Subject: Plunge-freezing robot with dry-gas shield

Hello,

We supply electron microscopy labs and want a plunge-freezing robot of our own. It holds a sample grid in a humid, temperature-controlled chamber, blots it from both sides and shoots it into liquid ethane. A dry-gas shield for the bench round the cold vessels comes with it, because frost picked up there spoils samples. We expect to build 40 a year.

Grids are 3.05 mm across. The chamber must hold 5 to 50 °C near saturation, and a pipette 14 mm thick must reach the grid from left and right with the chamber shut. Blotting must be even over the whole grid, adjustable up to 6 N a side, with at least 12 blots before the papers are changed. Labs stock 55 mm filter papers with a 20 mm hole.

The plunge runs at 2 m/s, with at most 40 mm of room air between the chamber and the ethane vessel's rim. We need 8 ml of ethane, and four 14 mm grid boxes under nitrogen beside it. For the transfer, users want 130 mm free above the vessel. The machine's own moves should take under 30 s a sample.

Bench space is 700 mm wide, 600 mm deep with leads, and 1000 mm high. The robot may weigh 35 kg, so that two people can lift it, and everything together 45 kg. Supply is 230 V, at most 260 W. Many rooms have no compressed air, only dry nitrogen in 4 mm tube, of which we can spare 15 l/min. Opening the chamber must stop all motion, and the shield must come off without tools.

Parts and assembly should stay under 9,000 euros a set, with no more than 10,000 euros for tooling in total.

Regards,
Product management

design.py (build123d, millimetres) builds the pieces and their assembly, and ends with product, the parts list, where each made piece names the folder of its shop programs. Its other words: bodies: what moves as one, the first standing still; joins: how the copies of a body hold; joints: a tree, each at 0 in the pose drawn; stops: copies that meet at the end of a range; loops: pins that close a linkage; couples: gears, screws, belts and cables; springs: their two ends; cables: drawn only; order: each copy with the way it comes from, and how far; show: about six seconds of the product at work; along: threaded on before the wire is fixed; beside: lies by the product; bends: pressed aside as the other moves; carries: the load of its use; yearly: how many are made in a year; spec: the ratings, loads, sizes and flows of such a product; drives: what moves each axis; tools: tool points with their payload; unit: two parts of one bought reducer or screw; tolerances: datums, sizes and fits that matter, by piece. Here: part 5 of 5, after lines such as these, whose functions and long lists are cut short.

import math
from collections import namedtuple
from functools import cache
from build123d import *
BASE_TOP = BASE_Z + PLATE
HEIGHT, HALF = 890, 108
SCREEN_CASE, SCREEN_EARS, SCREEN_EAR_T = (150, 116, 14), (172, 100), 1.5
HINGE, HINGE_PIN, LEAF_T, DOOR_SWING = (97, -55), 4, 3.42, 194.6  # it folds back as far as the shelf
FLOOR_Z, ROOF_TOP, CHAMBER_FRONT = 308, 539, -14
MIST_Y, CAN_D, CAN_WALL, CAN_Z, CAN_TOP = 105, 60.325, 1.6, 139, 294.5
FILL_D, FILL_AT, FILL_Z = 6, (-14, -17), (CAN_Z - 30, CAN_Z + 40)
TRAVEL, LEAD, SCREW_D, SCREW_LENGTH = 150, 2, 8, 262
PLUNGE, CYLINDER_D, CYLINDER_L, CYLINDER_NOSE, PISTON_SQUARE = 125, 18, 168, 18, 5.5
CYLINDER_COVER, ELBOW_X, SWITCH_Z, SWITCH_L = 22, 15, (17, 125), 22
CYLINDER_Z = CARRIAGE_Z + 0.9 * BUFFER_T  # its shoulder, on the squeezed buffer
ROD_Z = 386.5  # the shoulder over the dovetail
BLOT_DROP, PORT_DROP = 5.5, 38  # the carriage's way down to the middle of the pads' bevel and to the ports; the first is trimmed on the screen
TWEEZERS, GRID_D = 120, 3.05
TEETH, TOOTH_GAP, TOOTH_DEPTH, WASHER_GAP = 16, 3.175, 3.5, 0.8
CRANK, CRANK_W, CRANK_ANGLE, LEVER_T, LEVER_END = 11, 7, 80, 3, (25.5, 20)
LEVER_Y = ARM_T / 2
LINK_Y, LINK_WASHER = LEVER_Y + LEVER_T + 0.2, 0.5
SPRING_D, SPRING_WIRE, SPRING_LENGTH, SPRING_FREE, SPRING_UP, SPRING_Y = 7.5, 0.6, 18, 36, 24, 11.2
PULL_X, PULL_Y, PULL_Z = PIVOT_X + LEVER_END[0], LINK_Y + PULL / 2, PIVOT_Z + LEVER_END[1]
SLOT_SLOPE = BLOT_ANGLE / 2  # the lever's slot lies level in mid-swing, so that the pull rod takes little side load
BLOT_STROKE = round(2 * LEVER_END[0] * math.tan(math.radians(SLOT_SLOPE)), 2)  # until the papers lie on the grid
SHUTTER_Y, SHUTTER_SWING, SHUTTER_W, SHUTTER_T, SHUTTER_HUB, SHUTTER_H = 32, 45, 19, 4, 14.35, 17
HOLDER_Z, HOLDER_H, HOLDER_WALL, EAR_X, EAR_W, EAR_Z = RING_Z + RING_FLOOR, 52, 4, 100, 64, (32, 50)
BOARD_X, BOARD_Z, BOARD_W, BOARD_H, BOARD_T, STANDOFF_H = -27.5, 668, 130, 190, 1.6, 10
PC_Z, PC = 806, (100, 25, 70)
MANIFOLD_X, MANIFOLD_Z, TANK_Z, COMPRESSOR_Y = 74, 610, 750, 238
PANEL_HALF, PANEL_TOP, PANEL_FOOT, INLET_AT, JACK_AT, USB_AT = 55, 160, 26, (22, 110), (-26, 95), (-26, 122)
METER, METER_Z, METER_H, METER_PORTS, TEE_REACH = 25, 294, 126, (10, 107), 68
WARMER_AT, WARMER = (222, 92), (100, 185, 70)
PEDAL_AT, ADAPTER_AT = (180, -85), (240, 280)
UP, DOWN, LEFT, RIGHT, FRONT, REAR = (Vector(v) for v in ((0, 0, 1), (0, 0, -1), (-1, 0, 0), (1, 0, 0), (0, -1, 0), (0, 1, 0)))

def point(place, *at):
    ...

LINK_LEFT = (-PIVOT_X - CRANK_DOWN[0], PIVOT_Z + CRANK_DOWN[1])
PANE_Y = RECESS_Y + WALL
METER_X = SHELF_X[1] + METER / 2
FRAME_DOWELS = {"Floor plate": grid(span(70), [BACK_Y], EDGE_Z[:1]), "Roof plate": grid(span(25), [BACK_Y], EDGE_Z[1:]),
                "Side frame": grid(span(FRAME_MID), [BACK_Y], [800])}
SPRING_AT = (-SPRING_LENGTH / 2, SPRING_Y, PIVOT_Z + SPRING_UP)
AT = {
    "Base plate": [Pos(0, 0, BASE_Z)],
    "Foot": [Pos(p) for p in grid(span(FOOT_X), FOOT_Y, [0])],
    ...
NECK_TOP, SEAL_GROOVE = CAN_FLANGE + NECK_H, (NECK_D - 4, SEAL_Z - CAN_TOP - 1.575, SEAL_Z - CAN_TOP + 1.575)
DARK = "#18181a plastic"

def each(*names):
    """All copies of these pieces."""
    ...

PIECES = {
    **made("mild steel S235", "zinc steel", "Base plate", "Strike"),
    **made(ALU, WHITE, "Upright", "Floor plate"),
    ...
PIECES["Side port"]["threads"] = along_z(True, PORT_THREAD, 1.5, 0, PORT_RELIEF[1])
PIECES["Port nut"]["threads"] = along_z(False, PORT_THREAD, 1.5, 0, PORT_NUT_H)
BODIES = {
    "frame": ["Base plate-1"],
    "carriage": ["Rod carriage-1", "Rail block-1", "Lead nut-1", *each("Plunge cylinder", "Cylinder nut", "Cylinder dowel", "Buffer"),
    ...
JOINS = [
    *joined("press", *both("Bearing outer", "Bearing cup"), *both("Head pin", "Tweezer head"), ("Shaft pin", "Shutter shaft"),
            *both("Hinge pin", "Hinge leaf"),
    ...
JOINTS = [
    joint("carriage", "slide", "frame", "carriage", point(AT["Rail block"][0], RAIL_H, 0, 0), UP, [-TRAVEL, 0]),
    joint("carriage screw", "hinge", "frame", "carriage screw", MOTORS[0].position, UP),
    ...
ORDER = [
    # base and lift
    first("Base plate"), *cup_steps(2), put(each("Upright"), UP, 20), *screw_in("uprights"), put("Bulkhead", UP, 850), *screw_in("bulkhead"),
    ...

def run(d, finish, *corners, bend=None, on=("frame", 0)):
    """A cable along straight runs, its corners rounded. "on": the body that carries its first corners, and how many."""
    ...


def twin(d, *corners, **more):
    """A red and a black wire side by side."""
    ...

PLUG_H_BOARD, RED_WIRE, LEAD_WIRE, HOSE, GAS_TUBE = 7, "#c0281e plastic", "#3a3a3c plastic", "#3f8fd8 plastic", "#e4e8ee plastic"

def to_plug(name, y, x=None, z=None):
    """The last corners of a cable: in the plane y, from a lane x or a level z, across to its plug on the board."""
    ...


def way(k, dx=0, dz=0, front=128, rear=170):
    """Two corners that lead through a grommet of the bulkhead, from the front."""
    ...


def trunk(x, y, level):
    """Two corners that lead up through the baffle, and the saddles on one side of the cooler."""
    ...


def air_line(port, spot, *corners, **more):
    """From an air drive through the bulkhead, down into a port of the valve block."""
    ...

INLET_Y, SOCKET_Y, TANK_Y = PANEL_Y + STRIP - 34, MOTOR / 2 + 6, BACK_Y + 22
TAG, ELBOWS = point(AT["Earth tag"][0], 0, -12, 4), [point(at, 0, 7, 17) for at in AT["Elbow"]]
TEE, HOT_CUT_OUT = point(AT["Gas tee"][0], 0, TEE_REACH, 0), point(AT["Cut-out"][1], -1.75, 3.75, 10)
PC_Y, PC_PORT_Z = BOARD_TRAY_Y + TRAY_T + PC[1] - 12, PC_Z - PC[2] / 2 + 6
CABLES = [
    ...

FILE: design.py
    run(3, "#8d8f92 plastic", point(AT["Mist plug"][0], 0, 0, -58), (0, MIST_Y, 50), (30, 132, 50), (30, 204, 52), (78, 204, 52), (78, 208, 240),
        *trunk(78, 172, 515), (70, 268, 515), *to_plug("Humidifier", 268, z=515), bend=10),
    # computer, screen and pedal
    run(3, LEAD_WIRE, (BOARD_X, PC_Y, PC_PORT_Z), (BOARD_X, 248, PC_PORT_Z), *to_plug("Computer", 248)),

    run(5, DARK, (56, PANE_Y + SCREEN_CASE[2], 640), (56, 10, 640), (56, 10, 790), (56, 104, 820), *way(2, 3.5, 0, 116, 186), (-26.5, 186, 869),
        (-26.5, 224, 869), (-26.5, 224, PC_Z + PC[2] / 2), bend=17),
    run(4, DARK, point(AT["USB socket"][0], 0, 0, -18), (USB_AT[0], 270, USB_AT[1]), (83.5, 222, 240), *trunk(83.5, 172, 527), (-4, 294, 527),
        (-4, 294, PC_PORT_Z), (-4, PC_Y, PC_PORT_Z)),
    *twin(1.5, point(AT["Pedal jack"][0], 0, 0, -13), (JACK_AT[0], 280, JACK_AT[1]), (-4, 250, 130), (72, 214, 215), *trunk(82, 161, 508),
          (66, 272, 508), (58, 280, 540), *to_plug("Pedal", 280, x=58)),
    # air
    *twin(2, point(AT["Compressor"][0], -40, 0, 23), (-70, COMPRESSOR_Y, BASE_TOP + 23), (-72, 212, 260), *trunk(-78, 172, 515), (-78, 225, 515),
          *to_plug("Compressor", 262, z=515)),
    run(4, LEAD_WIRE, point(AT["Valve block"][0], 12, 34, 0), (MANIFOLD_X + 12, 250, MANIFOLD_Z), *to_plug("Valves", 250, x=MANIFOLD_X + 12)),
    run(3, LEAD_WIRE, point(AT["Valve block"][0], 4, 34, 14), (MANIFOLD_X + 4, 256, MANIFOLD_Z + 14), *to_plug("Pressure", 256, x=MANIFOLD_X + 4)),
    run(4, HOSE, point(AT["Compressor"][0], 30, 0, 86), (30, COMPRESSOR_Y, 150), (48, 256, 200), (89.5, 228, 252), *trunk(89.5, 172, 520),
        (96, 230, 548), (96, 230, 850), (MANIFOLD_X, TANK_Y, 850), (MANIFOLD_X, TANK_Y, TANK_Z + 66)),
    run(4, HOSE, (MANIFOLD_X, TANK_Y, TANK_Z - 66), (MANIFOLD_X, TANK_Y, 662), (MANIFOLD_X, 228, 662), (MANIFOLD_X - 12, 228, MANIFOLD_Z),
        point(AT["Valve block"][0], -12, 50, 0)),
    air_line(1, 162, *[(ELBOW_X, y, CYLINDER_Z + 9) for y in (12, 42)], (ELBOW_X, 42, 806), (ELBOW_X, 100, 806), (48.2, 128, 740),
             on=("carriage", 3)),
    air_line(2, 90, *[(ELBOW_X, y, CYLINDER_Z + CYLINDER_L - 12) for y in (12, 54)], (52, 128, 710), on=("carriage", 2)),
    air_line(3, 306, (5, SHUTTER_Y + 24, ROOF_TOP + 9), (5, 80, ROOF_TOP + 9), (54.4, 128, 630)),
    air_line(0, 234, (-5, SHUTTER_Y + 24, ROOF_TOP + 9), (-5, 80, ROOF_TOP + 9), (49.6, 128, 635)),
    # dry nitrogen from the room's line through the flowmeter to both lids
    run(4, GAS_TUBE, (330, 340, 2), (325, 320, 300), (310, 210, 308), (METER_X, 140, METER_Z + METER_PORTS[0]),
        (METER_X, METER + 6, METER_Z + METER_PORTS[0]), bend=150),
    run(4, GAS_TUBE, (*TEE[:2], TEE[2] + 4), (*TEE[:2], 428), (255, 125, 428), (200, 185, 365), (150, 355, 160), (-150, 355, 160), (-165, 275, 300),
        (-178, 190, 318), (ELBOWS[0][0], 110, 326), (ELBOWS[0][0], 75, ELBOWS[0][2]), ELBOWS[0], bend=150),
    run(4, GAS_TUBE, (*TEE[:2], TEE[2] - 4), (*TEE[:2], 372), (335, 170, 345), (290, 215, 375), (222, 170, 420), point(AT["Elbow"][1], 0, 48, 17),
        ELBOWS[1], bend=150),
    # on the bench: the dew probe's lead, the pedal's and the warmer's
    run(3.5, "white plastic", point(AT["Dew probe"][0], 0, 0, -8), (-36, -68, 291), (-62, -76, 280), (-108, -60, 276), (-116, -10, 274),
        (-118, 60, 274), (-113, 150, 274), (-113, 205, 240), (-115, 205, 112), (-146, 205, 80), (-146, 205, 10),
        (-146, 290, 10), (-90, 365, 30), (USB_AT[0], 365, USB_AT[1]), point(AT["USB socket"][0], 0, 0, -7), bend=100),
    run(6, "black rubber", (PEDAL_AT[0] - 20, PEDAL_AT[1] + 48, 8), (PEDAL_AT[0] - 20, 0, 8), (152, 40, 104), (142, 135, 118), (140, 200, 9),
        (140, 300, 9), (60, 372, 20),
        (JACK_AT[0], 372, JACK_AT[1]), point(AT["Pedal jack"][0], 0, 0, 2), bend=100),
    run(6, "black rubber", (WARMER_AT[0] - WARMER[0] / 2, 20, 12), (146, 20, 12), (146, 70, 70), (146, 140, 100), (154, 205, 9),
        (154, ADAPTER_AT[1], 9), (ADAPTER_AT[0] - 45, ADAPTER_AT[1], 9), bend=100),
]

TURNS = 360 / LEAD  # degrees of a lead screw to a millimetre
PAD_STEP = 360 / TEETH

product = {
    "name": "Plunge-freezing robot with dry-gas shield",
    "yearly": 40,
    "pieces": PIECES,
    "bodies": BODIES,
    "joins": JOINS,
    "joints": JOINTS,
    "stops": [
        *[{"joint": "carriage", "at": at, "between": ["Rail block-1", "Rail-1"]} for at in (-TRAVEL, 0)],
        *[{"joint": "lift", "at": at, "between": ["Rail block-2", "Rail-2"]} for at in (0, TRAVEL)],
        *[{"joint": "plunge", "at": at, "between": ["Plunge piston-1", "Plunge cylinder-1"]} for at in (0, PLUNGE)],
        {"joint": "blot", "at": 0, "between": ["Blot spindle-1", "Blot motor-1"]},
        {"joint": "blot", "at": BLOT_STROKE, "between": each("Blot paper")},  # the motor goes up to 0.35 further, as the foam gives
        {"joint": "door", "at": 0, "between": ["Door magnet-1", "Strike-1"]},
        {"joint": "door", "at": DOOR_SWING, "between": ["Door-1", "Shelf-1"]},
    ],
    "loops": [
        {"between": ["link", "left arm"], "at": [LINK_LEFT[0], LINK_Y + LEVER_T / 2, LINK_LEFT[1]], "axis": list(REAR)},
        {"between": ["right arm", "pull rod"], "type": "slot", "at": [PULL_X, LEVER_Y + LEVER_T / 2, PULL_Z], "axis": list(REAR),
         "along": list(RIGHT.rotate(Axis.Y, -SLOT_SLOPE))},
    ],
    "couples": [
        {"follows": "carriage screw", "drive": "carriage", "ratio": -TURNS, "between": ["Lead screw-1", "Lead nut-1"], "unit": True},
        {"follows": "lift screw", "drive": "lift", "ratio": -TURNS, "between": ["Lead screw-2", "Lead nut-2"], "unit": True},
    ],
    "springs": [{"copy": "Blot spring-1", "from": ["left arm", list(SPRING_AT)],
                 "to": ["right arm", list(Vector(SPRING_AT) + RIGHT * SPRING_LENGTH)]}],
    "bends": [["Index pawl-1", "Pad disc-1"], ["Index pawl-2", "Pad disc-2"]],
    # Screws: 0.09 N m at speed and 0.13 at rest, lead 2, 30% of it left. Air: 4 bar on the piston's ring side.
    "drives": [
        {"joint": "carriage", "by": ["Stepper-1", "Lead screw-1"], "rated": 85, "peak": 125, "speed": 25},
        {"joint": "lift", "by": ["Stepper-2", "Lead screw-2"], "rated": 85, "peak": 125, "speed": 25},
        {"joint": "plunge", "by": ["Plunge cylinder-1", "Plunge piston-1"], "rated": 33, "peak": 45, "speed": 2000},
        {"joint": "blot", "by": ["Blot motor-1", "Blot spindle-1"], "rated": 50, "peak": 55, "speed": 10},
        {"joint": "shutter", "by": ["Vane actuator-1", "Vane rotor-1"], "rated": 0.09, "peak": 0.12, "speed": 450},
    ],
    "tools": [{"on": "Tweezers-1", "at": [0, 0, ROD_Z - TWEEZERS], "payload_kg": 0.03},
              {"on": "Lift ring-1", "at": [0, 0, HOLDER_Z], "payload_kg": 1}],
    "carries": [{"on": ["Lift ring-1"], "newtons": 10}],
    "tolerances": {"together": [["Bulkhead", piece] for piece in FRAME_DOWELS]},
    "cables": CABLES,
    "order": ORDER,
    "beside": ["Shield front-1", *each("Flask", "Flask lid", "Warmer", "Warmer plate", "Warmer adapter", "Pedal", "Spider", "Spider leg")],
    "show": [
        {"move": {"plunge": PLUNGE}, "seconds": 0.7},
        {"move": {"shutter": SHUTTER_SWING, "lift": TRAVEL - BLOT_DROP}, "seconds": 1.2},  # the plunge will end 8 above the cup's floor
        {"move": {"carriage": -PORT_DROP}, "seconds": 0.5},
        {"move": {"carriage": -BLOT_DROP}, "seconds": 0.5},
        {"move": {"blot": BLOT_STROKE}, "seconds": 0.7},
        {"move": {"blot": 0, "right pad": PAD_STEP, "left pad": PAD_STEP}, "seconds": 0.5},  # the pawls turn the pads
        {"move": {"shutter": 0}, "seconds": 0.3},
        {"move": {"plunge": 0}, "seconds": 0.2},
        {"move": {"carriage": -TRAVEL, "lift": 0}, "seconds": 1.6},
    ],
    # The tower weighs 31 kg; the 8 kg of shield, flask, warmer and pedal are an estimate.
    "spec": {"grams": 39000, "size": [None, None, HEIGHT], "volts": 230, "watts": 260,
             "flows": [{"of": "water", "bar": 0.01, "in": [FILL_AT[0], MIST_Y + FILL_AT[1], FILL_Z[0] + 7],
                        "out": [0, MIST_Y + 12, CAN_TOP + NECK_TOP - 1], "bore": 3}]},
}
